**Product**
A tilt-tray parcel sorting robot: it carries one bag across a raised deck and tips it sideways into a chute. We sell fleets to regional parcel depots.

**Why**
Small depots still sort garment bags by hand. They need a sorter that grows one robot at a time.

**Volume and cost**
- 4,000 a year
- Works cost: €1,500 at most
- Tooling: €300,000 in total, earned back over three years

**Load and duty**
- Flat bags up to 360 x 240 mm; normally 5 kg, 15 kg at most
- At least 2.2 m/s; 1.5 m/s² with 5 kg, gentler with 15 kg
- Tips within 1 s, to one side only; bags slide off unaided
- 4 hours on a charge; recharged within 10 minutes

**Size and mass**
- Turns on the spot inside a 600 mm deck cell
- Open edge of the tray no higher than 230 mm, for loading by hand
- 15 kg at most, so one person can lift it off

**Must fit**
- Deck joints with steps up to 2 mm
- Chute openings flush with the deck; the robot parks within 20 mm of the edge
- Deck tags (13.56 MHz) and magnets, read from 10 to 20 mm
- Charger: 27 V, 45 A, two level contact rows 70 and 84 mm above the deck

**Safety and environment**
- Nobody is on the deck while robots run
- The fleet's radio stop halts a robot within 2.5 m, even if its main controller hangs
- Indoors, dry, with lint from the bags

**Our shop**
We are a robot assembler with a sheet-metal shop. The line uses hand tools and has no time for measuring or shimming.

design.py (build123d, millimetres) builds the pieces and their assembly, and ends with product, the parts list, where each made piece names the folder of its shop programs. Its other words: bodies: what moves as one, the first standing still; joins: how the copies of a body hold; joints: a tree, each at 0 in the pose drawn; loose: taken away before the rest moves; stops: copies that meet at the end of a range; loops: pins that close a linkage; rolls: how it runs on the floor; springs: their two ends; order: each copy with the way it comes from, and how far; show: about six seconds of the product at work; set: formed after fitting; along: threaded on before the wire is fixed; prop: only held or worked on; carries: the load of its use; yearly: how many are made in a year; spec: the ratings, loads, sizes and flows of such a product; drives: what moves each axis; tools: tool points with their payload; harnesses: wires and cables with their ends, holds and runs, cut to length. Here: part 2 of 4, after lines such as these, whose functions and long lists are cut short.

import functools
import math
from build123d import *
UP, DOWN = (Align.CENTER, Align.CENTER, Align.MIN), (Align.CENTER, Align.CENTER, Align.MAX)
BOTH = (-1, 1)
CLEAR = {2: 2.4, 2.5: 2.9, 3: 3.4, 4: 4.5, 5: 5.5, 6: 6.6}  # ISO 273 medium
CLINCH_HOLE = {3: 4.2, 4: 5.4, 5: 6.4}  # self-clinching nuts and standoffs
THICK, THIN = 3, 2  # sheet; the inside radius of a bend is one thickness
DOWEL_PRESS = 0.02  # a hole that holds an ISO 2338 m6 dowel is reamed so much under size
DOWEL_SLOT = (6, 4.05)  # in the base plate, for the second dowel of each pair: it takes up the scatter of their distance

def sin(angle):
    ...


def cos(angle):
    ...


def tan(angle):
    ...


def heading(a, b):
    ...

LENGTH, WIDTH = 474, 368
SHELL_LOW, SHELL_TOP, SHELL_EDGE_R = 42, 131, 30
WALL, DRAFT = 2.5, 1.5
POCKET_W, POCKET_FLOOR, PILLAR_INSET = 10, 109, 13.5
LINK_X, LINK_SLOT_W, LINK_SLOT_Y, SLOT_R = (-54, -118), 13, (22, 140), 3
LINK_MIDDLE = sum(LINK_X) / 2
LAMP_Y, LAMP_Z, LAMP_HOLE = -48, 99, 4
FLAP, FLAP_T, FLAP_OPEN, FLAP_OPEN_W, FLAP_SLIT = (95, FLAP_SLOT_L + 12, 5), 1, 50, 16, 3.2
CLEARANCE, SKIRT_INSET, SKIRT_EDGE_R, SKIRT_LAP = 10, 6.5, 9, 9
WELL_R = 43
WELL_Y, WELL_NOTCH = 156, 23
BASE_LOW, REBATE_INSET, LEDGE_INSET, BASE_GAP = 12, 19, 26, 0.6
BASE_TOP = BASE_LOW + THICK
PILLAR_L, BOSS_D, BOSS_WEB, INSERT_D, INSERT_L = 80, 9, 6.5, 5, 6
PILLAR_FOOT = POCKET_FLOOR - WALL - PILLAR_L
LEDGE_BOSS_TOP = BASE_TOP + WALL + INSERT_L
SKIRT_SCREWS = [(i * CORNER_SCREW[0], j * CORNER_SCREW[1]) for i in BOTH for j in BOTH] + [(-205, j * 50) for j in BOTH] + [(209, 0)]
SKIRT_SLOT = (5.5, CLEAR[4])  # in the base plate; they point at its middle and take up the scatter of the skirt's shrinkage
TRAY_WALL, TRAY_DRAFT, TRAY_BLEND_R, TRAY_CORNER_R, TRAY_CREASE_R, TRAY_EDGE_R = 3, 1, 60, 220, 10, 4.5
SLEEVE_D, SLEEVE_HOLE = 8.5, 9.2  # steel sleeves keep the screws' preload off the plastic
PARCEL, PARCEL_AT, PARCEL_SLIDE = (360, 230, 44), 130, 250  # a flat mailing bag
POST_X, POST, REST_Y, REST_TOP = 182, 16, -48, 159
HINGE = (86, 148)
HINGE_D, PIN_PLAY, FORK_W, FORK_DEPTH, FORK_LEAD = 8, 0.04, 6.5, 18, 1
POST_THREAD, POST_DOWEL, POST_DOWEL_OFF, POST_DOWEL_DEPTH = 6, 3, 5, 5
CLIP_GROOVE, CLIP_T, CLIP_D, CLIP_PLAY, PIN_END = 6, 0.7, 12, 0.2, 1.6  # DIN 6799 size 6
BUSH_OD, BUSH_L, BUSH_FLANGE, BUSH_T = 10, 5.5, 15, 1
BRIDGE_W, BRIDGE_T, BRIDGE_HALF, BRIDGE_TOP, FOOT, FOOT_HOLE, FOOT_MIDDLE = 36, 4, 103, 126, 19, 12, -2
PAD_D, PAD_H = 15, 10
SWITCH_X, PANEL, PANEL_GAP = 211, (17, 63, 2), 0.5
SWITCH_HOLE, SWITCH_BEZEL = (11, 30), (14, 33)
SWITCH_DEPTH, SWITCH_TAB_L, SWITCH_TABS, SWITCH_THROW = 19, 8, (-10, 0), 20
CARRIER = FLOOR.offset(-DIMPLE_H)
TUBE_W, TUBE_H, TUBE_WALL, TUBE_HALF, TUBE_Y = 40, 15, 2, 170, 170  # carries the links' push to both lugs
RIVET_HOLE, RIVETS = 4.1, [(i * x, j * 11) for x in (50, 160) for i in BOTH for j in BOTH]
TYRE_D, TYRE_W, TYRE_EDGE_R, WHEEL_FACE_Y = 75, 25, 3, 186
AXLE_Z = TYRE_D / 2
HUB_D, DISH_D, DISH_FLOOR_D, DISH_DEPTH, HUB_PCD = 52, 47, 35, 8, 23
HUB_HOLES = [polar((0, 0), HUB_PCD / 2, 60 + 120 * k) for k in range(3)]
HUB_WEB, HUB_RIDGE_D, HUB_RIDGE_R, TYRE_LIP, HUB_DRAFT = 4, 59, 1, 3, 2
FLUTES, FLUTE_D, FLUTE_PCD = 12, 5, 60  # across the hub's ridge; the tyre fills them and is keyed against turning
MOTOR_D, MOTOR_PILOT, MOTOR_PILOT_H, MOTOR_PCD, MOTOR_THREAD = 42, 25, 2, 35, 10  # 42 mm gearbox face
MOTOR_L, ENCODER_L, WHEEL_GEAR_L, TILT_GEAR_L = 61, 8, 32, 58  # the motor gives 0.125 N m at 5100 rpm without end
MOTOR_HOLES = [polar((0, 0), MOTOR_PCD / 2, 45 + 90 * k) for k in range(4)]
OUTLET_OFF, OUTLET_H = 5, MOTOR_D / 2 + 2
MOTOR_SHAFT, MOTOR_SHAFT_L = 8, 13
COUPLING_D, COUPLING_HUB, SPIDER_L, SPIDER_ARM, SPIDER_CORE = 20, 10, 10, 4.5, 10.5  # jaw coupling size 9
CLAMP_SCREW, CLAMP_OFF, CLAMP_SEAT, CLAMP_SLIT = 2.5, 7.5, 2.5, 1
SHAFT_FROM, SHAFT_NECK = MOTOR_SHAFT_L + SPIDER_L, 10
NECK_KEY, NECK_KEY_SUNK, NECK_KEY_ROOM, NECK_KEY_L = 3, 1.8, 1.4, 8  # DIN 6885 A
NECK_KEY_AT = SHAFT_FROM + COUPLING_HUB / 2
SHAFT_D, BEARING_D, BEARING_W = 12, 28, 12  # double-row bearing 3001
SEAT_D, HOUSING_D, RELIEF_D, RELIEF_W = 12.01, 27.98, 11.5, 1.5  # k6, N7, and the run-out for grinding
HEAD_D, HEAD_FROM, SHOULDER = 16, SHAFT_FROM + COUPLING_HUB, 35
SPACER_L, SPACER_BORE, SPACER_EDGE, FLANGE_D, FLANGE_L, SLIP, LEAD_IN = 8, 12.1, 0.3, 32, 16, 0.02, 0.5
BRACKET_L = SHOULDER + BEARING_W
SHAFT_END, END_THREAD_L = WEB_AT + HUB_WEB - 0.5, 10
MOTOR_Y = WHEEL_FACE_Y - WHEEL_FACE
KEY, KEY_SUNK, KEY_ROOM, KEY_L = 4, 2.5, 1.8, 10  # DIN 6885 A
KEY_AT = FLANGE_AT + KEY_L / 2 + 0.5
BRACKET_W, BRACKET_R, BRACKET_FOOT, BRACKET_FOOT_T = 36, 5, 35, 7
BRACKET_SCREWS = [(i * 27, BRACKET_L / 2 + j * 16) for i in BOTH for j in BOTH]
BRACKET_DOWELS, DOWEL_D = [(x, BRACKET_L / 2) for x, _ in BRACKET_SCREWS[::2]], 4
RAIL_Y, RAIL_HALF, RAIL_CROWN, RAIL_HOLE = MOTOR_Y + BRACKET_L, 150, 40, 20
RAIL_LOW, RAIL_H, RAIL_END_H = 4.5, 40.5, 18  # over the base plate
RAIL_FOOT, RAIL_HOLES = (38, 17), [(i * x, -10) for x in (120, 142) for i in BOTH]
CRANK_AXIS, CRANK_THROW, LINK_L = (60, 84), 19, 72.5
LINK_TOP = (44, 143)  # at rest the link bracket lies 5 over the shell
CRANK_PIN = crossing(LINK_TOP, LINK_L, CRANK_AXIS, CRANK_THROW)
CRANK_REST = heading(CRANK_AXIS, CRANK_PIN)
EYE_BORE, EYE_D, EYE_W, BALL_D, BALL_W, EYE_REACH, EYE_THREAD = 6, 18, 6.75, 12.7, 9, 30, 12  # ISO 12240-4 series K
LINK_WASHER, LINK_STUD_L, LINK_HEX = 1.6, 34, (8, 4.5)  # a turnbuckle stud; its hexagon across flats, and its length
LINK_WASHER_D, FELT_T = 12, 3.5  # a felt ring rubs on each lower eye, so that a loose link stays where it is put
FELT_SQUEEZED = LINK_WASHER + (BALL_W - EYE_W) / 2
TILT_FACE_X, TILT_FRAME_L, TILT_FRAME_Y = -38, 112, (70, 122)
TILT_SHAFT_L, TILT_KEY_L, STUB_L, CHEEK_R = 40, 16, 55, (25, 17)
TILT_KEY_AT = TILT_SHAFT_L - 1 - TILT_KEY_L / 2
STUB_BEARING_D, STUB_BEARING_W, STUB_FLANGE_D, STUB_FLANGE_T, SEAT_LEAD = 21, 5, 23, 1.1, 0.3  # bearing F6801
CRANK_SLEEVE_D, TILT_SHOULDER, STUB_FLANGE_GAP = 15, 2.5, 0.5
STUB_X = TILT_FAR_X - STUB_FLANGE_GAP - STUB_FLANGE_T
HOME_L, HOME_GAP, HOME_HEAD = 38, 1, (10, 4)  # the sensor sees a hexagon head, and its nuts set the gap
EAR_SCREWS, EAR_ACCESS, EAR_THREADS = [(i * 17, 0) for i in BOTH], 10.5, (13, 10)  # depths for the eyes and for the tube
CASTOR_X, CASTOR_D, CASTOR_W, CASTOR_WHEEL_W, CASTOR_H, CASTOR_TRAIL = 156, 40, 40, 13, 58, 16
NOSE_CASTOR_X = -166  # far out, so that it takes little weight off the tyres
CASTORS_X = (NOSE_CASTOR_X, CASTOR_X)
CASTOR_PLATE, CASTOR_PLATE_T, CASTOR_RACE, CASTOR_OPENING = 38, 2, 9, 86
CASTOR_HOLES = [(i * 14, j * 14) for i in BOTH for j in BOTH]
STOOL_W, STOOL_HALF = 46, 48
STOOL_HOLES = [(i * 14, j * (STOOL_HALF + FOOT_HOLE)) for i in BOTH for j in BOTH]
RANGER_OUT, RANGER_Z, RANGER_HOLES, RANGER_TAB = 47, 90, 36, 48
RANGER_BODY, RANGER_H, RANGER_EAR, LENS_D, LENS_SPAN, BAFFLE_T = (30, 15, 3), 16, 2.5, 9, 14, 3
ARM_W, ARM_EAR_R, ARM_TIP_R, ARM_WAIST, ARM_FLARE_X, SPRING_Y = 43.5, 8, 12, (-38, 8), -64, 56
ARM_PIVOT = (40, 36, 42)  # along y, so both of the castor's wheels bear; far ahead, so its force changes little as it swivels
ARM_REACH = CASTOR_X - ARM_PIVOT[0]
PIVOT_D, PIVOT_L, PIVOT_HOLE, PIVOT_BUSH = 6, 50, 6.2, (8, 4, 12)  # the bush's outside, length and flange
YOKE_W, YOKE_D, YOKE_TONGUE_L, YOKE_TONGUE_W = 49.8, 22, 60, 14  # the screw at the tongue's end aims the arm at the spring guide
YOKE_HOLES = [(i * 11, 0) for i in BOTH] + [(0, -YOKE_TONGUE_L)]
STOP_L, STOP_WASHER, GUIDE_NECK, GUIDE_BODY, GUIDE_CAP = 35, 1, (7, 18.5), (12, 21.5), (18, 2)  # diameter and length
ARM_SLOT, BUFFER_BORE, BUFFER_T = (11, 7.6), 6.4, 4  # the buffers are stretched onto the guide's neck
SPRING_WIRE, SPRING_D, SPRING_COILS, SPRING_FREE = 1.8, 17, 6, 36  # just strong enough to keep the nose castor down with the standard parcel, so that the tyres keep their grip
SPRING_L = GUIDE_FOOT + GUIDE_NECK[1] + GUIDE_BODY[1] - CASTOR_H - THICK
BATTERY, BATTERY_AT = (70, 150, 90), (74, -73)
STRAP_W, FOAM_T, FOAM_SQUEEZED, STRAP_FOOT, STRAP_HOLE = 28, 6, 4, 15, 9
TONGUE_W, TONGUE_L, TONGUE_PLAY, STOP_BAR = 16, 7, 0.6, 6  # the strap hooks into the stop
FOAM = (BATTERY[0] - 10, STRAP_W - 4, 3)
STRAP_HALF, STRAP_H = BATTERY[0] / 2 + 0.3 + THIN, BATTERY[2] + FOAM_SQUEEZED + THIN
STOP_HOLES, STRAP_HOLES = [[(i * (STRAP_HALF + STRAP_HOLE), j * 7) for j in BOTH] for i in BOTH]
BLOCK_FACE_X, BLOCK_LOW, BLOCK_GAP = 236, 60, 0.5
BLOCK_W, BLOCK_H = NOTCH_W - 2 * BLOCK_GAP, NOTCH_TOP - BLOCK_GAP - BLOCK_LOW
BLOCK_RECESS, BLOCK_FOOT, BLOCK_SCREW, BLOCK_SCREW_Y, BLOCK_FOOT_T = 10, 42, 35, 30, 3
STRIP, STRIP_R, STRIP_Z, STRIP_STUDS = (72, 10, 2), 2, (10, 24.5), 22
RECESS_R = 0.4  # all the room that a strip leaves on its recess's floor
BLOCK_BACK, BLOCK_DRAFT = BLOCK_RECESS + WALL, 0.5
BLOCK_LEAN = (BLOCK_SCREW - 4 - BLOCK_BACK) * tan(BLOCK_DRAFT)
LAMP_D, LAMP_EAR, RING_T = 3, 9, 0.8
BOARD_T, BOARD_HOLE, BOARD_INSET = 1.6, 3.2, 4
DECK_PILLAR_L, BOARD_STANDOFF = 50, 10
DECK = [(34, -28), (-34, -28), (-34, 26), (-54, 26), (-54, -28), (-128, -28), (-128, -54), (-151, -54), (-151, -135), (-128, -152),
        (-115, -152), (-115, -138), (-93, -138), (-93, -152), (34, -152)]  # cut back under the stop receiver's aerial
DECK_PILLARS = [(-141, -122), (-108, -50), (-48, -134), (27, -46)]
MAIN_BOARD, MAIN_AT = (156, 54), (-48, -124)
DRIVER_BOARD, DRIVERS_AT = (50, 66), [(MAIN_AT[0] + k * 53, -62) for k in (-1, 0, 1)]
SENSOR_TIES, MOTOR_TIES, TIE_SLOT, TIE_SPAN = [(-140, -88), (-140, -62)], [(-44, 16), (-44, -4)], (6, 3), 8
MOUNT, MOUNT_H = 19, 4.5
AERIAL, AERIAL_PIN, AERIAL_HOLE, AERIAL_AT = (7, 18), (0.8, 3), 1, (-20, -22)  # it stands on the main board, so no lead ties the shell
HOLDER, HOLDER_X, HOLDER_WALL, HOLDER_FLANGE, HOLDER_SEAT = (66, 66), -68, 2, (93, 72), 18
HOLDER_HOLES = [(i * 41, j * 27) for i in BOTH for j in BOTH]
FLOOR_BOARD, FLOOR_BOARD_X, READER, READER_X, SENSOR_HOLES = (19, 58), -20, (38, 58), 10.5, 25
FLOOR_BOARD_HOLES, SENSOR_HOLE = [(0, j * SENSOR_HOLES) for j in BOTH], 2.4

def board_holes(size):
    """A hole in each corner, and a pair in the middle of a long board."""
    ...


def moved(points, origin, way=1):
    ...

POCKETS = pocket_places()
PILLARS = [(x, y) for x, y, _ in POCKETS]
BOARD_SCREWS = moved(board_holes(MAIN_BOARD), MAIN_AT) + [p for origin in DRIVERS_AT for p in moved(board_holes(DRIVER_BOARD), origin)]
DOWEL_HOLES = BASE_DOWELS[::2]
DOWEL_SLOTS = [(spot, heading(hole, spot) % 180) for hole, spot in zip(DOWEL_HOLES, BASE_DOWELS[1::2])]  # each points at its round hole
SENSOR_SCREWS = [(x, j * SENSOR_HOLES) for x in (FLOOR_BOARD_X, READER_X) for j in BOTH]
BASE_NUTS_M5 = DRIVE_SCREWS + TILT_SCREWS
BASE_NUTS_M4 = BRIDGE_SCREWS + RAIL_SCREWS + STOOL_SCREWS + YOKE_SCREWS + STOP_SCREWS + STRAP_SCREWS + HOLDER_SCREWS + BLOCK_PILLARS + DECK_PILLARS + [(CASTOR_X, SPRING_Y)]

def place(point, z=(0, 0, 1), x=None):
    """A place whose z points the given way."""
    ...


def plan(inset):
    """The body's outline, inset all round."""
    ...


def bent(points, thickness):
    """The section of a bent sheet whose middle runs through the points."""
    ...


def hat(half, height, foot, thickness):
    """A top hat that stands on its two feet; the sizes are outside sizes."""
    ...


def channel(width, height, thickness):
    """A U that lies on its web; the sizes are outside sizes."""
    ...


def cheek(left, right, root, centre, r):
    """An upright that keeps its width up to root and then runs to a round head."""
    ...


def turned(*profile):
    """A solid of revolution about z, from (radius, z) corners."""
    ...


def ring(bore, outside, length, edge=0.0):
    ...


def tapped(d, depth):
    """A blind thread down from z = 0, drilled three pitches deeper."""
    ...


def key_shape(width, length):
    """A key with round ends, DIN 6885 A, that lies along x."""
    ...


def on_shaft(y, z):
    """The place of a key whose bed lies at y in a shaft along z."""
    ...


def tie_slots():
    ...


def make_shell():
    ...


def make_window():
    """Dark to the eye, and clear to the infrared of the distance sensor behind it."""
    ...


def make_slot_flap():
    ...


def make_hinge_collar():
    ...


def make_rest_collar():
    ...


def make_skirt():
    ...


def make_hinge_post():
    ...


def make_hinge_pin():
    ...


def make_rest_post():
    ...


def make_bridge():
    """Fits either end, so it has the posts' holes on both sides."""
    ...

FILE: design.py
# ---------------------------------------------------------------- wheel drive

def bracket_section():
    sole, half = BASE_TOP - AXLE_Z, BRACKET_W / 2
    side = [(BRACKET_FOOT, sole), (BRACKET_FOOT, sole + BRACKET_FOOT_T), (half, sole + BRACKET_FOOT_T), (half, half)]
    with BuildSketch() as section:
        Polygon(*side, *[(-x, y) for x, y in side[::-1]], align=None)
        fillet(section.vertices().group_by(Axis.Y)[1], 1.5)
        fillet(section.vertices().group_by(Axis.Y)[-1], BRACKET_R)
    return section.sketch


def make_drive_bracket():
    pilot, seat = MOTOR_PILOT / 2, HOUSING_D / 2
    with BuildPart() as bracket:
        extrude(bracket_section(), amount=BRACKET_L, dir=(0, 0, 1))
        add(turned((0, 0), (pilot + LEAD_IN, 0), (pilot, LEAD_IN), (pilot, SHOULDER), (seat, SHOULDER), (seat, BRACKET_L - LEAD_IN), (seat + LEAD_IN, BRACKET_L), (0, BRACKET_L)), mode=Mode.SUBTRACT)
        with Locations(*MOTOR_HOLES):
            Hole(CLEAR[4] / 2)
        for spots, d in ((BRACKET_SCREWS, CLEAR[5]), (BRACKET_DOWELS, DOWEL_D - DOWEL_PRESS)):
            with Locations(*[place((x, 0, z), (0, 1, 0)) for x, z in spots]):
                Hole(d / 2)
    return bracket.part


def make_side_rail():
    """Its inner face lies on y = 0 and its two feet on z = 0."""
    t, (length, reach) = THIN / 2, RAIL_FOOT
    with BuildPart() as rail:
        extrude(Plane.YZ * bent([(-reach, t), (t, t), (t, 2 * RAIL_H)], THIN), amount=LENGTH, both=True)
        with BuildSketch(Plane.XZ) as web:
            half = [(RAIL_HALF - length, RAIL_LOW), (RAIL_HALF - length, -THIN), (RAIL_HALF, -THIN), (RAIL_HALF, RAIL_END_H), (RAIL_CROWN, RAIL_H)]
            Polygon(*half, *[(-x, z) for x, z in half[::-1]], align=None)
            fillet([v for v in web.vertices() if v.Y > RAIL_LOW + 1], 5)
            with Locations((0, AXLE_Z - BASE_TOP)):
                Circle(RAIL_HOLE / 2, mode=Mode.SUBTRACT)
                with Locations(*MOTOR_HOLES):
                    Circle(CLEAR[4] / 2, mode=Mode.SUBTRACT)
        extrude(amount=2 * reach, both=True, mode=Mode.INTERSECT)
        fillet(rail.edges().filter_by(Axis.Z).group_by(Axis.Y)[0], 3)
        with Locations(*RAIL_HOLES):
            Hole(CLEAR[4] / 2)
    return rail.part


def make_wheel_shaft():
    neck, head, seat, tip = (SHAFT_NECK - SLIP) / 2, HEAD_D / 2, SEAT_D / 2, (SHAFT_D - SLIP) / 2
    relief = [(RELIEF_D / 2, SHOULDER), (RELIEF_D / 2, SHOULDER + RELIEF_W), (seat, SHOULDER + RELIEF_W)]
    with BuildPart() as shaft:
        add(turned((0, SHAFT_FROM), (neck - LEAD_IN, SHAFT_FROM), (neck, SHAFT_FROM + LEAD_IN), (neck, HEAD_FROM), (head, HEAD_FROM), (head, SHOULDER), *relief,
                   (seat, BRACKET_L), (tip, BRACKET_L + 1), (tip, SHAFT_END - LEAD_IN), (tip - LEAD_IN, SHAFT_END), (0, SHAFT_END)))
        with Locations((0, 0, SHAFT_END)):
            add(tapped(5, END_THREAD_L), mode=Mode.SUBTRACT)
        with Locations(on_shaft(SHAFT_NECK / 2 - NECK_KEY_SUNK, NECK_KEY_AT)):
            add(key_shape(NECK_KEY, NECK_KEY_L), mode=Mode.SUBTRACT)
        with Locations(on_shaft(SHAFT_D / 2 - KEY_SUNK, KEY_AT)):
            add(key_shape(KEY, KEY_L), mode=Mode.SUBTRACT)
    return shaft.part


def make_bearing_spacer():
    return ring(SPACER_BORE, HEAD_D, SPACER_L, SPACER_EDGE)


def make_wheel_flange():
    with BuildPart() as flange:
        add(ring(SHAFT_D, FLANGE_D, FLANGE_L, LEAD_IN))
        Box(SHAFT_D / 2 + KEY_ROOM, KEY, FLANGE_L, align=(Align.MIN, Align.CENTER, Align.MIN), mode=Mode.SUBTRACT)
        with Locations(*HUB_HOLES):
            Hole(4 / 2)  # M4 through
    return flange.part


def hub_rim():
    """The face that the tyre is moulded on, as (radius, z), from the inner side of the wheel to the outer."""
    r, ridge, lean = HUB_D / 2, HUB_RIDGE_D / 2, tan(HUB_DRAFT)
    half = [(r, 0), (r + TYRE_LIP * lean, TYRE_LIP), (ridge, TYRE_LIP)]
    return [*half, (ridge + (TYRE_W / 2 - TYRE_LIP) * lean, TYRE_W / 2), *[(x, TYRE_W - z) for x, z in half[::-1]]]


def ridge_corners(section):
    return [v for v in section.vertices() if min(abs(v.Y - TYRE_LIP), abs(v.Y - TYRE_W + TYRE_LIP)) < 0.001]


def hub_flutes():
    """The room of the flutes across the ridge; each widens from the parting toward both faces."""
    waist, reach = FLUTE_D / 2, TYRE_W / 2 - TYRE_LIP + HUB_RIDGE_R
    mouth = waist + reach * tan(HUB_DRAFT)
    flute = turned((0, -reach), (mouth, -reach), (waist, 0), (mouth, reach), (0, reach))
    with BuildPart() as flutes:
        with Locations((0, 0, TYRE_W / 2)):
            with PolarLocations(FLUTE_PCD / 2, FLUTES, 180 / FLUTES):
                add(flute)
    return flutes.part


def hub_casting():
    """A groove behind the dish's slope keeps the wall even."""
    mouth, floor, front, lean = DISH_D / 2, DISH_FLOOR_D / 2, TYRE_W - DISH_DEPTH, tan(HUB_DRAFT + 1)
    back = front - HUB_WEB
    groove = [(floor, back), (floor + 3, front), (mouth - front * lean, front)]
    with BuildPart() as casting:
        with BuildSketch(Plane.XZ) as section:
            Polygon((0, back), *groove, (mouth, 0), *hub_rim(), (mouth, TYRE_W), (floor, front), (0, front), align=None)
            fillet([v for v in section.vertices() if 0 < v.X < mouth - 0.1], 1.2)
            fillet(ridge_corners(section), HUB_RIDGE_R)
        revolve(axis=Axis.Z)
        add(hub_flutes(), mode=Mode.SUBTRACT)
    return casting.part


def hub_core():
    """All that lies behind the dish, up to 1 under its face."""
    mouth, front = DISH_D / 2 + 1, TYRE_W - DISH_DEPTH - 1
    return turned((0, 0), (mouth, 0), (mouth, TYRE_W - 1), (DISH_FLOOR_D / 2, front), (0, front))


def make_hub():
    with BuildPart() as hub:
        add(hub_casting())
        with Locations(place((0, 0, TYRE_W - DISH_DEPTH - HUB_WEB), (0, 0, -1))):
            CounterSinkHole(SHAFT_D / 2, SHAFT_D / 2 + LEAD_IN, counter_sink_angle=90)
        with Locations(*HUB_HOLES):
            Hole(CLEAR[4] / 2)
    return hub.part


def make_tyre():
    edge = TYRE_D / 2 - TYRE_W / 2 * tan(1)
    with BuildPart() as tyre:
        with BuildSketch(Plane.XZ) as section:
            Polygon((edge, 0), (TYRE_D / 2, TYRE_W / 2), (edge, TYRE_W), *hub_rim()[::-1], align=None)
            fillet(ridge_corners(section), HUB_RIDGE_R)
            fillet([v for v in section.vertices() if abs(v.X - edge) < 0.01], TYRE_EDGE_R)
        revolve(axis=Axis.Z)
        add(hub_flutes())
    return tyre.part


# ---------------------------------------------------------------- chassis

def base_blank():
    """The base plate without the seats of its dowels."""
    with BuildPart() as blank:
        with BuildSketch():
            add(plan(REBATE_INSET + BASE_GAP))
            with Locations(*[(0, j * WIDTH / 2) for j in BOTH]):
                RectangleRounded(2 * WELL_R, WIDTH - 2 * WELL_Y, 3, mode=Mode.SUBTRACT)
            with Locations(*[(x, 0) for x in CASTORS_X]):
                Circle(CASTOR_OPENING / 2, mode=Mode.SUBTRACT)
            with Locations((HOLDER_X, 0)):
                RectangleRounded(HOLDER[0] + 0.8, HOLDER[1] + 0.8, 4, mode=Mode.SUBTRACT)
            for spots, d in ((BASE_NUTS_M4, CLINCH_HOLE[4]), (BASE_NUTS_M5, CLINCH_HOLE[5])):
                with Locations(*spots):
                    Circle(d / 2, mode=Mode.SUBTRACT)
            with Locations(*[Location((*spot, 0), heading((0, 0), spot)) for spot in SKIRT_SCREWS]):
                SlotOverall(*SKIRT_SLOT, mode=Mode.SUBTRACT)
        extrude(amount=THICK, dir=(0, 0, 1))
    return blank.part


def make_base_plate():
    with BuildPart() as base:
        add(base_blank())
        with Locations(*DOWEL_HOLES):
            Hole(DOWEL_D / 2)
        with BuildSketch():
            with Locations(*[Location((*spot, 0), angle) for spot, angle in DOWEL_SLOTS]):
                SlotOverall(*DOWEL_SLOT)
        extrude(amount=THICK, mode=Mode.SUBTRACT)
    return base.part


def make_castor_stool():
    """Carries the nose castor and, on a tab, the distance sensor."""
    height, eye = CASTOR_H + THICK - BASE_TOP, RANGER_Z - BASE_TOP
    with BuildPart() as stool:
        extrude(Plane.YZ * hat(STOOL_HALF, height, FOOT, THICK), amount=STOOL_W / 2, both=True)
        tab = [(0, height - THICK / 2), (THICK / 2 - RANGER_OUT, height - THICK / 2), (THICK / 2 - RANGER_OUT, eye + 6)]
        extrude(Plane.XZ * bent(tab, THICK), amount=RANGER_TAB / 2, both=True)
        fillet([e for e in stool.edges().filter_by(Axis.Z) if abs(e.center().Y) > STOOL_HALF + FOOT - 1], 4)
        fillet(stool.edges().filter_by(Axis.X).group_by(Axis.Z)[-1], 3)
        with Locations(*STOOL_HOLES):
            Hole(CLEAR[4] / 2)
        with Locations(*CASTOR_HOLES):
            Hole(CLINCH_HOLE[4] / 2)
        with Locations(*[place((0, j * RANGER_HOLES / 2, eye), (1, 0, 0)) for j in BOTH]):
            Hole(2 / 2)  # M2
    return stool.part


def make_castor_arm():
    """The castor's plate lies under z = 0; the waist passes the battery's corner and the tilt motor."""
    x, y, half = -ARM_REACH, ARM_PIVOT[1], ARM_W / 2
    drop, flat = CASTOR_H + THICK - ARM_PIVOT[2], half - 2 * THICK - 2
    with BuildPart() as ears:
        extrude(Plane((x, y, THICK), (0, 1, 0), (-1, 0, 0)) * channel(ARM_W, drop + 2 * ARM_EAR_R, THICK), amount=ARM_EAR_R, both=True)
        with BuildSketch(Plane.XZ.offset(-y)):
            with Locations((x, THICK)):
                SlotCenterToCenter(2 * drop, 2 * ARM_EAR_R, rotation=90)
        extrude(amount=ARM_W, both=True, mode=Mode.INTERSECT)
        with Locations(*[place((x, y + j * half, THICK - drop), (0, j, 0)) for j in BOTH]):
            CounterSinkHole(PIVOT_BUSH[0] / 2, PIVOT_BUSH[0] / 2 + SEAT_LEAD, half, 90)
    with BuildPart() as arm:
        with BuildSketch() as plate:
            root = [(x + 2 * ARM_EAR_R, y + flat), (x - ARM_EAR_R, y + flat), (x - ARM_EAR_R, y - flat), (x + 2 * ARM_EAR_R, y - flat)]
            tip = [(-i * ARM_TIP_R, SPRING_Y + ARM_TIP_R) for i in BOTH]
            Polygon(*root, (x + 4 * ARM_EAR_R, ARM_WAIST[1]), ARM_WAIST, (-half, -half), (half, -half), (half, half), *tip, (ARM_FLARE_X, y + flat), align=None)
            fillet([v for v in plate.vertices() if v.X > x], 6)
            with Locations((0, SPRING_Y)):
                SlotOverall(*ARM_SLOT, mode=Mode.SUBTRACT)
            with Locations(*CASTOR_HOLES):
                Circle(CLINCH_HOLE[4] / 2, mode=Mode.SUBTRACT)
        extrude(amount=THICK)
        add(ears.part)
    return arm.part


def make_castor_yoke():
    axis = ARM_PIVOT[2] - BASE_TOP
    with BuildPart() as yoke:
        extrude(Plane.XZ * channel(YOKE_W, 2 * axis, THIN), amount=YOKE_D, both=True)
        extrude(Plane.YZ * cheek(-YOKE_D / 2, YOKE_D / 2, 6 * THIN, (0, axis), ARM_EAR_R), amount=YOKE_W, both=True, mode=Mode.INTERSECT)
        with BuildSketch():
            with Locations((0, -YOKE_TONGUE_L / 2)):
                SlotCenterToCenter(YOKE_TONGUE_L, YOKE_TONGUE_W, rotation=90)
        extrude(amount=THIN)
        with Locations(place((0, 0, axis), (1, 0, 0))):
            Hole(PIVOT_HOLE / 2)
        with Locations(*YOKE_HOLES):
            Hole(CLEAR[4] / 2)
    return yoke.part


def make_spring_guide():
    with BuildPart() as guide:
        height = 0
        for d, length in (GUIDE_NECK, GUIDE_BODY, GUIDE_CAP):
            with Locations((0, 0, height)):
                Cylinder(d / 2, length, align=UP)
            height += length
        Hole(CLEAR[4] / 2)
    return guide.part


def make_castor_spring():
    return ring(SPRING_D - 2 * SPRING_WIRE, SPRING_D, SPRING_L)  # a coil spring, drawn as the room that it takes


def make_battery_stop():
    """Its foot lies under the deck, and it stays there when the pack is changed."""
    t, slot = THIN / 2, (TONGUE_W + 2 * TONGUE_PLAY, THIN + TONGUE_PLAY)
    with BuildPart() as stop:
        extrude(Plane.XZ * bent([(-STRAP_HALF - STRAP_FOOT, t), (t - STRAP_HALF, t), (t - STRAP_HALF, STRAP_H + STOP_BAR)], THIN), amount=STRAP_W / 2, both=True)
        fillet(stop.edges().filter_by(Axis.X).group_by(Axis.Z)[-1], 3)
        with BuildSketch(Plane.YZ.offset(-STRAP_HALF)):
            with Locations((0, STRAP_H - slot[1] / 2)):
                RectangleRounded(*slot, 0.5)
        extrude(amount=THIN, mode=Mode.SUBTRACT)
        with Locations(*STOP_HOLES):
            Hole(CLEAR[4] / 2)
    return stop.part


def make_battery_strap():
    t, shoulder = THIN / 2, THIN + TONGUE_PLAY - STRAP_HALF
    with BuildPart() as strap:
        extrude(Plane.XZ * bent([(shoulder, STRAP_H - t), (STRAP_HALF - t, STRAP_H - t), (STRAP_HALF - t, t), (STRAP_HALF + STRAP_FOOT, t)], THIN), amount=STRAP_W / 2, both=True)
        with BuildSketch(Plane.XY.offset(STRAP_H)):
            with Locations((shoulder, 0)):
                RectangleRounded(2 * TONGUE_L, TONGUE_W, 3)
        extrude(amount=-THIN)
        with Locations(*STRAP_HOLES):
            Hole(CLEAR[4] / 2)
    return strap.part


def make_battery_pad():
    with BuildPart() as pad:
        with BuildSketch():
            RectangleRounded(*FOAM)
        extrude(amount=FOAM_T)
    return pad.part


def make_sensor_baffle():
    """Squeezed against the window, it keeps the sender's light out of the receiver."""
    with BuildPart() as baffle:
        with BuildSketch():
            RectangleRounded(*RANGER_BODY)
            with GridLocations(LENS_SPAN, 0, 2, 1):
                Circle(LENS_D / 2, mode=Mode.SUBTRACT)
        extrude(amount=BAFFLE_T)
    return baffle.part


def make_deck():
    with BuildPart() as deck:
        with BuildSketch() as plate:
            Polygon(*DECK, align=None)
            fillet(plate.vertices(), 3)
            with Locations(*DECK_PILLARS):
                Circle(CLEAR[4] / 2, mode=Mode.SUBTRACT)
            with Locations(*BOARD_SCREWS):
                Circle(CLINCH_HOLE[3] / 2, mode=Mode.SUBTRACT)
            for spots, turn in ((SENSOR_TIES, 0), (MOTOR_TIES, 90)):
                with Locations(*spots):
                    add(tie_slots(), rotation=turn, mode=Mode.SUBTRACT)
        extrude(amount=THICK)
    return deck.part


def holder_body(depth):
    """The sensor holder's tub as a solid, depth under its outside."""
    with BuildPart() as body:
        with BuildSketch(Plane((0, 0, BASE_TOP + HOLDER_WALL), (1, 0, 0), (0, 0, -1))):
            RectangleRounded(HOLDER[0] - 2 * depth, HOLDER[1] - 2 * depth, 4 - depth)
        extrude(amount=BASE_TOP + HOLDER_WALL - CLEARANCE - depth, taper=DRAFT)
        fillet(body.edges().group_by(Axis.Z)[0], HOLDER_WALL + 0.8 - depth)
    return body.part


def make_sensor_holder():
    with BuildPart() as holder:
        with BuildSketch(Plane.XY.offset(BASE_TOP)):
            RectangleRounded(*HOLDER_FLANGE, 5)
            with Locations(*HOLDER_HOLES):
                Circle(CLEAR[4] / 2, mode=Mode.SUBTRACT)
        extrude(amount=HOLDER_WALL)
        add(holder_body(0))
        add(holder_body(HOLDER_WALL), mode=Mode.SUBTRACT)
        with Locations(*[(x, y, HOLDER_SEAT) for x, y in SENSOR_SCREWS]):
            height = HOLDER_SEAT - CLEARANCE - HOLDER_WALL
            Cone(2.6, 2.5, height, align=DOWN)
            Cylinder(1.75 / 2, height, align=DOWN, mode=Mode.SUBTRACT)  # pilot for a 2.2 screw
    return holder.part

def make_contact_block():
    """Its face lies on x = 0 and its foot on z = 0."""
    lamp = (LAMP_Y, LAMP_Z - BLOCK_LOW)
    with BuildPart() as block:
        with BuildSketch(Plane.YZ.offset(-BLOCK_BACK)):
            Rectangle(BLOCK_W, BLOCK_H, align=(Align.CENTER, Align.MIN))
        extrude(amount=BLOCK_BACK, taper=1)
        with BuildSketch(Plane.YZ.offset(-BLOCK_BACK)):  # ear that holds the lamp behind its hole
            SlotArc(Edge.make_line((LAMP_EAR - BLOCK_W / 2, BLOCK_H - LAMP_EAR / 2 - 1), lamp), LAMP_EAR)
            with Locations(lamp):
                Circle(LAMP_D / 2 + 0.05, mode=Mode.SUBTRACT)
        extrude(amount=THIN)
        with BuildSketch(Plane((0, 0, 0), (0, -1, 0), (-1, 0, 0))):
            with Locations(*[(0, z) for z in STRIP_Z]):
                RectangleRounded(STRIP[0] + 1.5, STRIP[1] + 1.5, STRIP_R)
        extrude(amount=BLOCK_RECESS, taper=2, mode=Mode.SUBTRACT)
        fillet(block.edges(Select.LAST).group_by(Axis.X)[0], RECESS_R)
        with BuildSketch(Plane((-BLOCK_BACK, 0, 0), (0, -1, 0), (-1, 0, 0))):  # foot
            Rectangle(BLOCK_W - 4, BLOCK_FOOT_T, align=(Align.CENTER, Align.MIN))
        extrude(amount=BLOCK_FOOT - BLOCK_BACK, taper=BLOCK_DRAFT)
        back = block.edges().filter_by_position(Axis.X, -BLOCK_BACK - 0.01, -BLOCK_BACK + 0.01)
        fillet(back.filter_by_position(Axis.Z, 0.01, BLOCK_FOOT_T + 0.01), BLOCK_FOOT_T / 2)
        with Locations(*[(-BLOCK_SCREW, j * BLOCK_SCREW_Y) for j in BOTH]):
            Hole(CLEAR[4] / 2)
        with Locations(*[place((0, j * STRIP_STUDS, z), (1, 0, 0)) for z in STRIP_Z for j in BOTH]):
            Hole(CLEAR[4] / 2)
    return block.part


def make_charging_strip():
    with BuildPart() as strip:
        with BuildSketch():
            RectangleRounded(*STRIP[:2], STRIP_R)
            with GridLocations(2 * STRIP_STUDS, 0, 2, 1):
                Circle(4 / 2, mode=Mode.SUBTRACT)  # self-clinching studs
        extrude(amount=STRIP[2])
    return strip.part


def bare_board(size, holes, d):
    with BuildPart() as board:
        with BuildSketch():
            Rectangle(*size)
            with Locations(*holes):
                Circle(d / 2, mode=Mode.SUBTRACT)
        extrude(amount=BOARD_T)
    return board.part


def make_main_board():
    with BuildPart() as board:
        add(bare_board(MAIN_BOARD, board_holes(MAIN_BOARD), BOARD_HOLE))
        with Locations(AERIAL_AT):
            Hole(AERIAL_HOLE / 2)
    return board.part


def make_driver_board():
    return bare_board(DRIVER_BOARD, board_holes(DRIVER_BOARD), BOARD_HOLE)


def make_floor_sensor_board():
    return bare_board(FLOOR_BOARD, FLOOR_BOARD_HOLES, SENSOR_HOLE)


# ---------------------------------------------------------------- bought units

def gearmotor(gear_l, shaft_d):
    """Planetary gearbox, brushless motor and encoder; the leads leave toward +y, through grommets under the encoder's cap."""
    r, pilot, back = MOTOR_D / 2, (MOTOR_PILOT - SLIP) / 2, -gear_l - MOTOR_L - ENCODER_L
    seams = [(r - depth, z + step) for z in (-gear_l, -gear_l - MOTOR_L) for depth, step in ((0, 0.5), (0.5, 0), (0, -0.5))]
    with BuildPart() as case:
        add(turned((0, -10), (shaft_d / 2 + 0.05, -10), (shaft_d / 2 + 0.05, MOTOR_PILOT_H), (pilot - SEAT_LEAD, MOTOR_PILOT_H), (pilot, MOTOR_PILOT_H - SEAT_LEAD), (pilot, 0),
                   (r, 0), *seams, (r, back + 1), (r - 1, back), (0, back)))
        with Locations(*[place((i * OUTLET_OFF, 0, back + ENCODER_L), (0, 1, 0)) for i in BOTH]):
            Cylinder(4, OUTLET_H, align=UP)
        with Locations(*MOTOR_HOLES):
            Cylinder(4 / 2, MOTOR_THREAD, align=DOWN, mode=Mode.SUBTRACT)
    return case.part


def make_wheel_gearmotor():
    return gearmotor(WHEEL_GEAR_L, MOTOR_SHAFT)


def make_tilt_gearmotor():
    return gearmotor(TILT_GEAR_L, CRANK_SLEEVE_D)


def output_shaft(d, length):
    r = (d - SLIP) / 2
    return turned((0, -9.9), (r, -9.9), (r, length - LEAD_IN), (r - LEAD_IN, length), (0, length))


def make_wheel_gearmotor_output():
    """Sold with its key, DIN 6885 A 3 x 3 x 8."""
    with BuildPart() as shaft:
        add(output_shaft(MOTOR_SHAFT, MOTOR_SHAFT_L))
        with Locations(on_shaft(MOTOR_SHAFT / 2 - NECK_KEY_SUNK, MOTOR_SHAFT_L - COUPLING_HUB / 2)):
            add(key_shape(NECK_KEY, NECK_KEY_L))
    return shaft.part


def spider_section():
    with BuildSketch() as section:
        for turn in (0, 90):
            Rectangle(2 * COUPLING_D, SPIDER_ARM, rotation=turn)
        Circle(COUPLING_D / 2, mode=Mode.INTERSECT)
        Circle(SPIDER_CORE / 2)
    return section.sketch


def coupling_half(bore):
    """A slit hub with a keyway; its two jaws stand on z = 0."""
    with BuildPart() as half:
        add(ring(bore, COUPLING_D, -COUPLING_HUB))
        chamfer(half.edges().filter_by(GeomType.CIRCLE).group_by(Axis.Z)[0], SEAT_LEAD)
        with BuildSketch():
            for turn in (0, 180):
                Rectangle(COUPLING_D, COUPLING_D, rotation=turn, align=Align.MIN)
            Circle(COUPLING_D / 2, mode=Mode.INTERSECT)
            add(spider_section(), mode=Mode.SUBTRACT)
        extrude(amount=SPIDER_L - 1)
        with BuildSketch():
            Rectangle(NECK_KEY, bore / 2 + NECK_KEY_ROOM, align=(Align.CENTER, Align.MIN))
            Rectangle(CLAMP_SLIT, COUPLING_D, align=(Align.CENTER, Align.MAX))
        extrude(amount=-COUPLING_HUB, mode=Mode.SUBTRACT)
        with Locations(place((CLAMP_SEAT, -CLAMP_OFF, -COUPLING_HUB / 2), (1, 0, 0))):
            Hole(CLAMP_SCREW / 2)
            Cylinder(CLEAR[CLAMP_SCREW] / 2, CLAMP_SEAT, align=DOWN, mode=Mode.SUBTRACT)
            Cylinder(2.4, COUPLING_D, align=UP, mode=Mode.SUBTRACT)
    return half.part


def make_motor_coupling():
    return coupling_half(MOTOR_SHAFT)


def make_shaft_coupling():
    return coupling_half(SHAFT_NECK)


def make_coupling_spider():
    with BuildPart() as spider:
        extrude(spider_section(), amount=SPIDER_L)  # sold oversize, so that the jaws have no backlash; drawn as fitted
        Hole(7 / 2)
    return spider.part


def make_tilt_gearmotor_output():
    with BuildPart() as shaft:
        add(output_shaft(SHAFT_D, TILT_SHAFT_L))
        add(output_shaft(CRANK_SLEEVE_D, TILT_SHOULDER))
        with Locations(on_shaft(SHAFT_D / 2 - KEY_SUNK, TILT_KEY_AT)):
            add(key_shape(KEY, TILT_KEY_L), mode=Mode.SUBTRACT)
    return shaft.part


def make_crank_key():
    return key_shape(KEY, TILT_KEY_L)


def make_wheel_key():
    return key_shape(KEY, KEY_L)


def make_coupling_key():
    return key_shape(NECK_KEY, NECK_KEY_L)


def make_wheel_bearing_inner():
    return ring(SHAFT_D, 17.1, BEARING_W, 0.3)


def make_wheel_bearing_outer():
    return ring(17.7, BEARING_D, BEARING_W, 0.3)


def make_crank_bearing_inner():
    return ring(SHAFT_D, 15, STUB_BEARING_W, 0.3)


def make_crank_bearing_outer():
    with BuildPart() as outer:
        add(ring(15.2, STUB_BEARING_D - SLIP, STUB_BEARING_W, 0.3))  # the play of its H7 seat is drawn on the ring
        add(ring(16, STUB_FLANGE_D, STUB_FLANGE_T))
    return outer.part


def make_rod_end():
    with BuildPart() as body:
        Cylinder(EYE_D / 2, EYE_W, rotation=(90, 0, 0))
        fillet(body.edges().filter_by(GeomType.CIRCLE), 1)
        add(turned((0, -EYE_REACH), (5, -EYE_REACH), (5, -13), (3, -8), (0, -8)))
        with BuildSketch(Plane.XY.offset(-EYE_REACH)):
            RegularPolygon(11 / 2, 6, major_radius=False)
        extrude(amount=5)
        with Locations((0, 0, -EYE_REACH)):
            Cylinder(EYE_BORE / 2, EYE_THREAD, align=UP, mode=Mode.SUBTRACT)
        Sphere(BALL_D / 2 + 0.03, rotation=(90, 0, 0), mode=Mode.SUBTRACT)
    return body.part


def make_rod_end_ball():
    with BuildPart() as ball:
        Sphere(BALL_D / 2)
        Cylinder(BALL_D, BALL_W, mode=Mode.INTERSECT)
        Hole(EYE_BORE / 2)
    return ball.part


def make_link_stud():
    """Right-hand thread above its hexagon and left-hand below, so that turning it sets the link's length without steps."""
    with BuildPart() as stud:
        Cylinder(EYE_BORE / 2, LINK_STUD_L)
        with BuildSketch():
            RegularPolygon(LINK_HEX[0] / 2, 6, major_radius=False)
        extrude(amount=LINK_HEX[1] / 2, both=True)
    return stud.part


def make_link_felt():
    return ring(LINK_WASHER_D, EYE_D, FELT_SQUEEZED + 0.3)  # drawn a little into the eye that squeezes it


def flanged_bush(bore, outside, length, flange):
    a, b, body = bore / 2, outside / 2, BUSH_T - length
    return turned((a, BUSH_T), (a, body), (b - 0.4, body), (b, body + 0.8), (b, 0), (flange / 2, 0), (flange / 2, BUSH_T))


def make_hinge_bush():
    return flanged_bush(HINGE_D, BUSH_OD, BUSH_L, BUSH_FLANGE)


def make_pivot_bush():
    return flanged_bush(PIVOT_D, *PIVOT_BUSH)


def make_hinge_clip():
    with BuildPart() as clip:
        add(ring(CLIP_GROOVE, CLIP_D, CLIP_T))
        Box(CLIP_D, 5.3, CLIP_T, align=(Align.MIN, Align.CENTER, Align.MIN), mode=Mode.SUBTRACT)
    return clip.part


def make_rest_pad():
    with BuildPart() as pad:
        Cylinder(PAD_D / 2, PAD_H, align=UP)
        fillet(pad.edges().sort_by(Axis.Z)[-1], 1)
        Cylinder(4 / 2, 10, align=DOWN)
    return pad.part


def make_castor_plate():
    with BuildPart() as mount:
        with BuildSketch():
            RectangleRounded(CASTOR_PLATE, CASTOR_PLATE, 4)
            with Locations(*CASTOR_HOLES):
                Circle(CLEAR[4] / 2, mode=Mode.SUBTRACT)
        extrude(amount=-CASTOR_PLATE_T)
        Cylinder(13.5, CASTOR_RACE, align=DOWN)
        Cylinder(3.5, CASTOR_RACE + 10, align=DOWN)
    return mount.part


def make_castor_fork():
    """The swivel's lower race, and a web that carries the axle between the wheels."""
    axle, top, gap = (CASTOR_TRAIL, CASTOR_D / 2 - CASTOR_H), -CASTOR_RACE - 0.1, CASTOR_W - 2 * CASTOR_WHEEL_W
    with BuildPart() as fork:
        extrude(Plane((0, 0, top), (1, 0, 0), (0, 1, 0)) * cheek(-11, 11, THICK, (axle[0], top - axle[1]), 7), amount=5, both=True)
        with Locations((0, 0, top)):
            Cylinder(13.5, THICK, align=DOWN)
        with Locations(place((axle[0], 0, axle[1]), (0, 1, 0))):
            Cylinder(4.5, gap)
            Cylinder(3, CASTOR_W - 8)
        Cylinder(3.6, CASTOR_RACE + 10.1, align=DOWN, mode=Mode.SUBTRACT)
    return fork.part


def make_castor_wheel():
    width = CASTOR_WHEEL_W - 0.3
    with BuildPart() as wheel:
        Cylinder(CASTOR_D / 2, width, align=DOWN)
        fillet(wheel.edges().filter_by(GeomType.CIRCLE), 2.5)
        with Locations((0, 0, -1.5)):
            add(ring(10, 29, 2), mode=Mode.SUBTRACT)
        with Locations((0, 0, -3.9)):
            Cylinder(3.1, width, align=DOWN, mode=Mode.SUBTRACT)
    return wheel.part


CHARGE_INLETS, POWER_OUTLET, SIGNAL_OUTLET, OUTLET_L = [(26, 68), (60, 68)], (-24, 76), (-44, 76), 3  # y, z on the pack
XT90, XT60, PH4 = (21.2, 10.2, 10.2), (15.7, 8.4, 8.2), (10, 4.7, 4.6)  # the room of each plug in its socket
XT90_PINS, XT60_PINS, XT_SHROUD = (4.5, 11), (3.5, 7.2), 1.2  # diameter and pitch, and the plug's wall


def make_battery():
    with BuildPart() as pack:
        Box(*BATTERY, align=UP)
        fillet(pack.edges().group_by(Axis.Z)[-1] + pack.edges().filter_by(Axis.Z), 3)
        with Locations(*[(0, j * (STRAP_W / 2 + 2), BATTERY[2]) for j in BOTH]):  # ribs each side of the strap
            Box(BATTERY[0] - 10, 3, FOAM_SQUEEZED + THIN, align=UP)
        for spots, room, pins in ((CHARGE_INLETS, XT90, XT90_PINS), ([POWER_OUTLET], XT60, XT60_PINS), ([SIGNAL_OUTLET], PH4, None)):
            with Locations(*[place((BATTERY[0] / 2 + OUTLET_L, *spot), (1, 0, 0), (0, 0, 1)) for spot in spots]):
                Box(room[0] + 3, room[1] + 3, OUTLET_L, align=DOWN)
                Box(*room, align=DOWN, mode=Mode.SUBTRACT)
                if pins:  # live contacts lie sunk in a body that the plug's shroud goes over
                    Box(room[0] - 2 * XT_SHROUD, room[1] - 2 * XT_SHROUD, room[2], align=DOWN)
                    with GridLocations(pins[1], 0, 2, 1):
                        Cylinder(pins[0] / 2, room[2], align=DOWN, mode=Mode.SUBTRACT)
    return pack.part


def make_switch():
    width, length = (size - 0.3 for size in SWITCH_HOLE)
    with BuildPart() as body:
        with BuildSketch():
            RectangleRounded(*SWITCH_BEZEL, 1.5)
        extrude(amount=2.2)
        fillet(body.edges().group_by(Axis.Z)[-1], 1)
        with BuildSketch():
            RectangleRounded(width, length, 0.8)
        extrude(amount=-SWITCH_DEPTH)
        with BuildSketch(Plane.YZ):  # sprung wings
            half = [(length / 2 - 0.2, 1 - SWITCH_DEPTH), (length / 2 + 0.8, -THIN - 0.4), (length / 2 - 0.2, -THIN)]
            Polygon(*half, *[(-y, z) for y, z in half[::-1]], align=None)
        extrude(amount=2.5, both=True)
        Cylinder(13.2, 8.8, rotation=(0, 90, 0), mode=Mode.SUBTRACT)
        with Locations(*[(0, y, -SWITCH_DEPTH) for y in SWITCH_TABS]):
            Box(6.3, 0.8, SWITCH_TAB_L, align=DOWN)
    return body.part


def make_switch_rocker():
    r = 13
    with BuildPart() as rocker:
        with BuildSketch(Plane.YZ):
            Polygon((-r, -7), (r, -7), (r, 2 + r * tan(SWITCH_THROW)), (0, 2), (-r, 2), align=None)
            Circle(r, mode=Mode.INTERSECT)
        extrude(amount=4.2, both=True)
    return rocker.part


RANGER_SOCKET, READER_SOCKET = (0, RANGER_BODY[1] / 2, 4), (-13, -10, BOARD_T + 6)


def make_distance_sensor():
    with BuildPart() as sensor:
        with BuildSketch():
            SlotCenterToCenter(RANGER_HOLES, 6)
            with GridLocations(RANGER_HOLES, 0, 2, 1):
                Circle(CLEAR[2] / 2, mode=Mode.SUBTRACT)
        extrude(amount=RANGER_EAR)
        with BuildSketch():
            RectangleRounded(*RANGER_BODY)
        extrude(amount=RANGER_H)
        with Locations(*[(i * LENS_SPAN / 2, 0, RANGER_H) for i in BOTH]):
            Cylinder(LENS_D / 2, 0.5, align=DOWN, mode=Mode.SUBTRACT)
        with Locations(RANGER_SOCKET):
            Box(6.4, 3.1, 4.4, align=(Align.CENTER, Align.MAX, Align.CENTER), mode=Mode.SUBTRACT)
    return sensor.part


def make_tag_reader():
    with BuildPart() as reader:
        add(bare_board(READER, FLOOR_BOARD_HOLES, SENSOR_HOLE))
        with Locations((4, 0, BOARD_T)):
            Box(16, 22, 2.5, align=UP)
        with Locations(READER_SOCKET):
            Box(6, 12, 6, align=DOWN)
            Box(4.7, 10, 4.6, align=DOWN, mode=Mode.SUBTRACT)
    return reader.part


def make_home_sensor():
    return turned((0, 0), (2.5, 0), (2.5, 5 - HOME_L), (2, 5 - HOME_L), (2, -HOME_L), (0, -HOME_L))


def make_lamp():
    with BuildPart() as lamp:
        Cylinder(LAMP_D / 2, 5.3, align=UP)
        fillet(lamp.edges().sort_by(Axis.Z)[-1], 1.4)
        Cylinder(1.9, 1, align=UP)
        with GridLocations(2.5, 0, 2, 1):
            Box(0.5, 0.5, 4, align=DOWN)
    return lamp.part


def make_aerial():
    """A helix in a plastic cap, on a solder pin."""
    with BuildPart() as aerial:
        Cylinder(AERIAL[0] / 2, AERIAL[1], align=UP)
        fillet(aerial.edges().sort_by(Axis.Z)[-1], 1.5)
        Cylinder(AERIAL_PIN[0] / 2, AERIAL_PIN[1], align=DOWN)
    return aerial.part


def make_parcel():
    with BuildPart() as bag:
        with BuildSketch():
            RectangleRounded(*PARCEL[:2], PARCEL[2])
        extrude(amount=PARCEL[2])
        fillet(bag.edges().filter_by(Plane.XY), PARCEL[2] / 2 - 1)
    return bag.part


def make_tie_mount():
    """The bundle runs along x."""
    with BuildPart() as mount:
        with BuildSketch():
            RectangleRounded(MOUNT, MOUNT, 2)
        extrude(amount=1.5)
        Box(9, 5, MOUNT_H, align=UP)
        with Locations((0, 0, 1.5)):
            Box(4.5, 5, 1.8, align=UP, mode=Mode.SUBTRACT)
    return mount.part


# ---------------------------------------------------------------- standard parts

HEX_KEY = {2: 1.5, 2.5: 2, 3: 2.5, 4: 3, 5: 4, 6: 5}


def hexagon(flats, height):
    with BuildPart() as prism:
        with BuildSketch():
            RegularPolygon(flats / 2, 6, major_radius=False)
        extrude(amount=height)
    return prism.part


def shank(d, length):
    return [(0, -length), (0.4 * d, -length), (d / 2, 0.1 * d - length), (d / 2, 0)]


def cap_screw(d, length):
    """ISO 4762"""
    head = {2: 3.8, 2.5: 4.5, 3: 5.5, 4: 7, 5: 8.5, 6: 10}[d] / 2
    with BuildPart() as screw:
        add(turned(*shank(d, length), (head, 0), (head, 0.9 * d), (head - 0.1 * d, d), (0, d)))
        with Locations((0, 0, 0.45 * d)):
            add(hexagon(HEX_KEY[d], d), mode=Mode.SUBTRACT)
    return screw.part


def button_screw(d, length):
    """ISO 7380"""
    head, high = {3: 5.7, 4: 7.6, 5: 9.5, 6: 10.5}[d] / 2, 0.55 * d
    with BuildPart() as screw:
        with BuildSketch(Plane.XZ):
            with BuildLine():
                Polyline((0.4 * d, high), (0, high), *shank(d, length), (head, 0), (head, 0.15 * high))
                RadiusArc((head, 0.15 * high), (0.4 * d, high), -1.2 * d)
            make_face()
        revolve(axis=Axis.Z)
        with Locations((0, 0, 0.4 * high)):
            add(hexagon({3: 2, 4: 2.5, 5: 3, 6: 4}[d], d), mode=Mode.SUBTRACT)
    return screw.part


def make_tray_screw():
    """ISO 7380-2, M5 x 10"""
    with BuildPart() as screw:
        add(button_screw(5, 10))
        Cylinder(11.8 / 2, 1, align=UP)
    return screw.part


RIVET_GRIP, MANDREL_R = THICK + TUBE_WALL, 1.2


def make_tube_rivet():
    """ISO 15977, 4 x 10, as set, with the stump of its mandrel in it."""
    bulb = [(r, -RIVET_GRIP - z) for r, z in ((2, 0), (2.7, 0), (2.9, 1.6), (2.2, 4), (1.8, 4), (1.8, 4.8), (1, 5.6), (0, 5.6))]
    return turned((0, 0.5), (MANDREL_R, 0.5), (MANDREL_R, 1.7), (2.7, 1.4), (4.2, 0.6), (4.2, 0), (2, 0), *bulb)


def hex_screw(d, length, flats, height):
    """ISO 4017"""
    with BuildPart() as screw:
        add(turned(*shank(d, length), (0, 0)))
        add(hexagon(flats, height))
    return screw.part


def set_screw(d, length):
    """ISO 4026"""
    with BuildPart() as screw:
        add(turned(*shank(d, length), (0, 0)))
        add(hexagon(d / 2, -0.4 * d), mode=Mode.SUBTRACT)
    return screw.part


def nut(d, flats, height):
    with BuildPart() as part:
        add(hexagon(flats, height))
        Hole(d / 2)
    return part.part


def lock_nut(d, flats, height, overall):
    """ISO 7040"""
    with BuildPart() as part:
        add(hexagon(flats, height))
        Cylinder(0.46 * flats, overall, align=UP)
        Hole(d / 2)
    return part.part


def clinch_nut(d):
    body = {4: 7.9, 5: 8.7}[d] / 2
    return turned((d / 2, -0.9), (CLINCH_HOLE[d] / 2, -0.9), (CLINCH_HOLE[d] / 2, 0), (body, 0), (body, 2), (d / 2, 2))


def dowel(d, length):
    """ISO 2338"""
    r, c = d / 2, min(d / 10, 0.8)
    return turned((0, 0), (r - c, 0), (r, c), (r, length - c), (r - c, length), (0, length))


PILLAR_STUD, PILLAR_THREAD = 6, 10


def pillar(length):
    """M4 hexagon standoff, male below and female above."""
    with BuildPart() as part:
        add(hexagon(7, length))
        add(turned(*shank(4, PILLAR_STUD), (0, 0)))
        with Locations((0, 0, length)):
            Cylinder(4 / 2, PILLAR_THREAD, align=DOWN, mode=Mode.SUBTRACT)
    return part.part


def make_pivot_screw():
    """ISO 7379, 6 x 50"""
    with BuildPart() as screw:
        r, tip = (PIVOT_D - SLIP) / 2, -PIVOT_L - 9.5
        add(turned((0, tip), (2.5, tip), (2.5, -PIVOT_L), (r, -PIVOT_L), (r, 0), (5, 0), (5, 4.5), (0, 4.5)))
        with Locations((0, 0, 2)):
            add(hexagon(3, 3), mode=Mode.SUBTRACT)
    return screw.part


def make_sensor_screw():
    with BuildPart() as screw:
        add(turned((0, -6.5), (0.2, -6.5), (1.1, -4.7), (1.1, 0), (2.1, 0), (2.1, 1), (1.4, 1.8), (0, 1.8)))
        with Locations((0, 0, 1.8)):
            Box(2.2, 0.5, 2, mode=Mode.SUBTRACT)
            Box(0.5, 2.2, 2, mode=Mode.SUBTRACT)
    return screw.part


# ---------------------------------------------------------------- places

def above(spots, z):
    return [Pos(x, y, z) for x, y in spots]


def below(spots, z):
    return [place((x, y, z), (0, 0, -1)) for x, y in spots]


def on_drives(*spots):
    return [drive * spot for drive in DRIVES for spot in spots]


def on_links(eye, out):
    """At one eye of each link, out from the ball's middle, with z pointing away from the crank."""
    return [place((x + i * out, *eye), (i, 0, 0)) for x, i in zip(LINK_X, LINK_OUT)]


FLIP = Rot(180, 0, 0)
DRIVES = [place((0, j * MOTOR_Y, AXLE_Z), (0, j, 0), (-j, 0, 0)) for j in BOTH]
WHEEL_TURN = Rot(0, 0, 90)
COUPLINGS = (Pos(0, 0, MOTOR_SHAFT_L), Pos(0, 0, SHAFT_FROM) * Rot(0, 180, 0))
LINK_OUT = (1, -1)
LINK_WAY = Vector(0, LINK_TOP[0] - CRANK_PIN[0], LINK_TOP[1] - CRANK_PIN[1]) / LINK_L
LINKS = [Plane((x, *LINK_TOP), (0, -LINK_WAY.Z, LINK_WAY.Y), LINK_WAY).location for x in LINK_X]
LOWER_EYES = [link * Pos(0, 0, -LINK_L) * FLIP for link in LINKS]
THROW_WAY = (0, cos(CRANK_REST), sin(CRANK_REST))
CRANK = place((LINK_MIDDLE, *CRANK_AXIS), (1, 0, 0), THROW_WAY)
TILT_MOTOR = place((TILT_FACE_X, *CRANK_AXIS), (-1, 0, 0), (0, 0, -1))
TILT_OUTPUT = place((TILT_FACE_X, *CRANK_AXIS), (-1, 0, 0), THROW_WAY) * Rot(0, 0, 90)
STUB_BEARING = place((STUB_X, *CRANK_AXIS), (1, 0, 0))
HOME_X = LINK_X[1] - BALL_W / 2 - HOME_HEAD[1] - HOME_GAP
CASTORS = [Pos(x, 0, CASTOR_H) for x in CASTORS_X]
PIVOT = place(ARM_PIVOT, (0, 1, 0))
PINS = [place((i * POST_X, *HINGE), (i, 0, 0), (0, -1, 0)) for i in BOTH]
POSTS = [Pos(i * POST_X, HINGE[0], BRIDGE_TOP) * Rot(0, 0, 90 - 90 * i) for i in BOTH]
RESTS = [(i * POST_X, REST_Y) for i in BOTH]
BLOCK = Pos(BLOCK_FACE_X, 0, BLOCK_LOW - BLOCK_LEAN)
STUDS = [BLOCK * place((-BLOCK_BACK, j * STRIP_STUDS, z), (-1, 0, 0)) for j in BOTH for z in STRIP_Z]
LAMP = BLOCK * place((-BLOCK_BACK - 1, LAMP_Y, LAMP_Z - BLOCK_LOW), (1, 0, 0))
RANGER = place((NOSE_CASTOR_X - RANGER_OUT, 0, RANGER_Z), (-1, 0, 0), (0, -1, 0))
SWITCH = Pos(SWITCH_X, 0, BRIDGE_TOP + THIN)
EAR_BOLTS, TUBE_RIVETS = moved(EAR_SCREWS, (LINK_MIDDLE, TUBE_Y)), moved(RIVETS, (0, TUBE_Y))
UNDER_TRAY = CARRIER.location
PACK = Pos(*BATTERY_AT, BASE_TOP)
TAG_READER = Pos(HOLDER_X + READER_X, 0, HOLDER_SEAT)
HOME = place((HOME_X, *CRANK_PIN), (1, 0, 0))
MOUNTS = [*[PACK * Pos(i * 20, -46, BATTERY[2]) for i in BOTH], Pos(NOSE_CASTOR_X, 0, CASTOR_H + THICK) * Rot(0, 0, 90)]

if __name__ == "__main__":
    m3x6, m4x8, m4x10, m4x12 = button_screw(3, 6), button_screw(4, 8), button_screw(4, 10), button_screw(4, 12)
    m5x8, m5x10, crank_grub, clamp_screw, ranger_screw = button_screw(5, 8), button_screw(5, 10), set_screw(5, 8), cap_screw(CLAMP_SCREW, 8), cap_screw(2, 6)
    hub_screw, motor_screw, bracket_screw, post_screw = cap_screw(4, 12), cap_screw(4, 55), cap_screw(5, 12), cap_screw(POST_THREAD, 12)
    eye_screw, link_nut, link_washer, link_felt = button_screw(6, 20), nut(6, 10, 3), ring(6.4, LINK_WASHER_D, LINK_WASHER), make_link_felt()
    left_rod_end, left_ball, left_nut = make_rod_end(), make_rod_end_ball(), nut(6, 10, 3)
    nut_m4, nut_m5, insert, shell_pillar = clinch_nut(4), clinch_nut(5), ring(4, INSERT_D, -INSERT_L), pillar(PILLAR_L)
    deck_pillar, block_pillar, standoff = pillar(DECK_PILLAR_L), pillar(BLOCK_LOW - BASE_TOP), ring(3, CLINCH_HOLE[3], BOARD_STANDOFF)
    link_stud, strip_stud, strip_nut, home_nut = make_link_stud(), turned((0, 0), (2, 0), (2, 14.5), (1.5, 15), (0, 15)), nut(4, 7, 3.2), nut(5, 8, 2.7)
    base_dowel, post_dowel, end_washer, sensor_screw = dowel(DOWEL_D, 10), dowel(POST_DOWEL, 8), ring(5.3, 15, 1.2), make_sensor_screw()
    bracket, rail, motor, output, shaft = make_drive_bracket(), make_side_rail(), make_wheel_gearmotor(), make_wheel_gearmotor_output(), make_wheel_shaft()
    inner, outer, spacer, key, flange = make_wheel_bearing_inner(), make_wheel_bearing_outer(), make_bearing_spacer(), make_wheel_key(), make_wheel_flange()
    hub, tyre, bridge, post, rest, pad = make_hub(), make_tyre(), make_bridge(), make_hinge_post(), make_rest_post(), make_rest_pad()
    pin, clip, bush, rod_end, ball = make_hinge_pin(), make_hinge_clip(), make_hinge_bush(), make_rod_end(), make_rod_end_ball()
    castor, fork, roller, strip, driver = make_castor_plate(), make_castor_fork(), make_castor_wheel(), make_charging_strip(), make_driver_board()
    motor_half, shaft_half, spider, neck_key = make_motor_coupling(), make_shaft_coupling(), make_coupling_spider(), make_coupling_key()
    rivet, sleeve, tray_screw = make_tube_rivet(), ring(CLEAR[5], SLEEVE_D, TRAY_WALL), make_tray_screw()
    pivot_bush, buffer = make_pivot_bush(), ring(BUFFER_BORE, GUIDE_BODY[0], BUFFER_T)
    hinge_collar, rest_collar, tie_mount = make_hinge_collar(), make_rest_collar(), make_tie_mount()
    assembly = Compound(children=[
        Location((0, 0, BASE_LOW)) * make_base_plate(),  # Base plate-1
        *[p * nut_m4 for p in below(BASE_NUTS_M4, BASE_LOW)],  # Base nut M4
        *[p * nut_m5 for p in below(BASE_NUTS_M5, BASE_LOW)],  # Base nut M5
        Location((0, 0, 0)) * make_skirt(),  # Skirt-1
        *[p * insert for p in above(PILLARS, PILLAR_FOOT) + above(SKIRT_SCREWS, LEDGE_BOSS_TOP)],  # Skirt insert
        *[p * m4x12 for p in below(SKIRT_SCREWS, BASE_LOW)],  # Skirt screw
        *[Pos(x, y, PILLAR_FOOT) * Rot(0, 0, angle + 30) * shell_pillar for x, y, angle in POCKETS],  # Shell pillar
        Location((0, 0, 0)) * make_shell(),  # Shell-1
        Location((0, 0, 0)) * make_window(),  # Window-1
        Location((LINK_MIDDLE, sum(LINK_SLOT_Y) / 2, SHELL_TOP - WALL - FLAP_T)) * make_slot_flap(),  # Slot flap-1
        *[p * m4x10 for p in above(PILLARS, POCKET_FLOOR)],  # Shell screw
        *[p * hinge_collar for p in above([(i * POST_X, HINGE[0]) for i in BOTH], SHELL_TOP)],  # Hinge collar
        *[p * rest_collar for p in above(RESTS, SHELL_TOP)],  # Rest collar

        *[p * bracket for p in DRIVES],  # Drive bracket
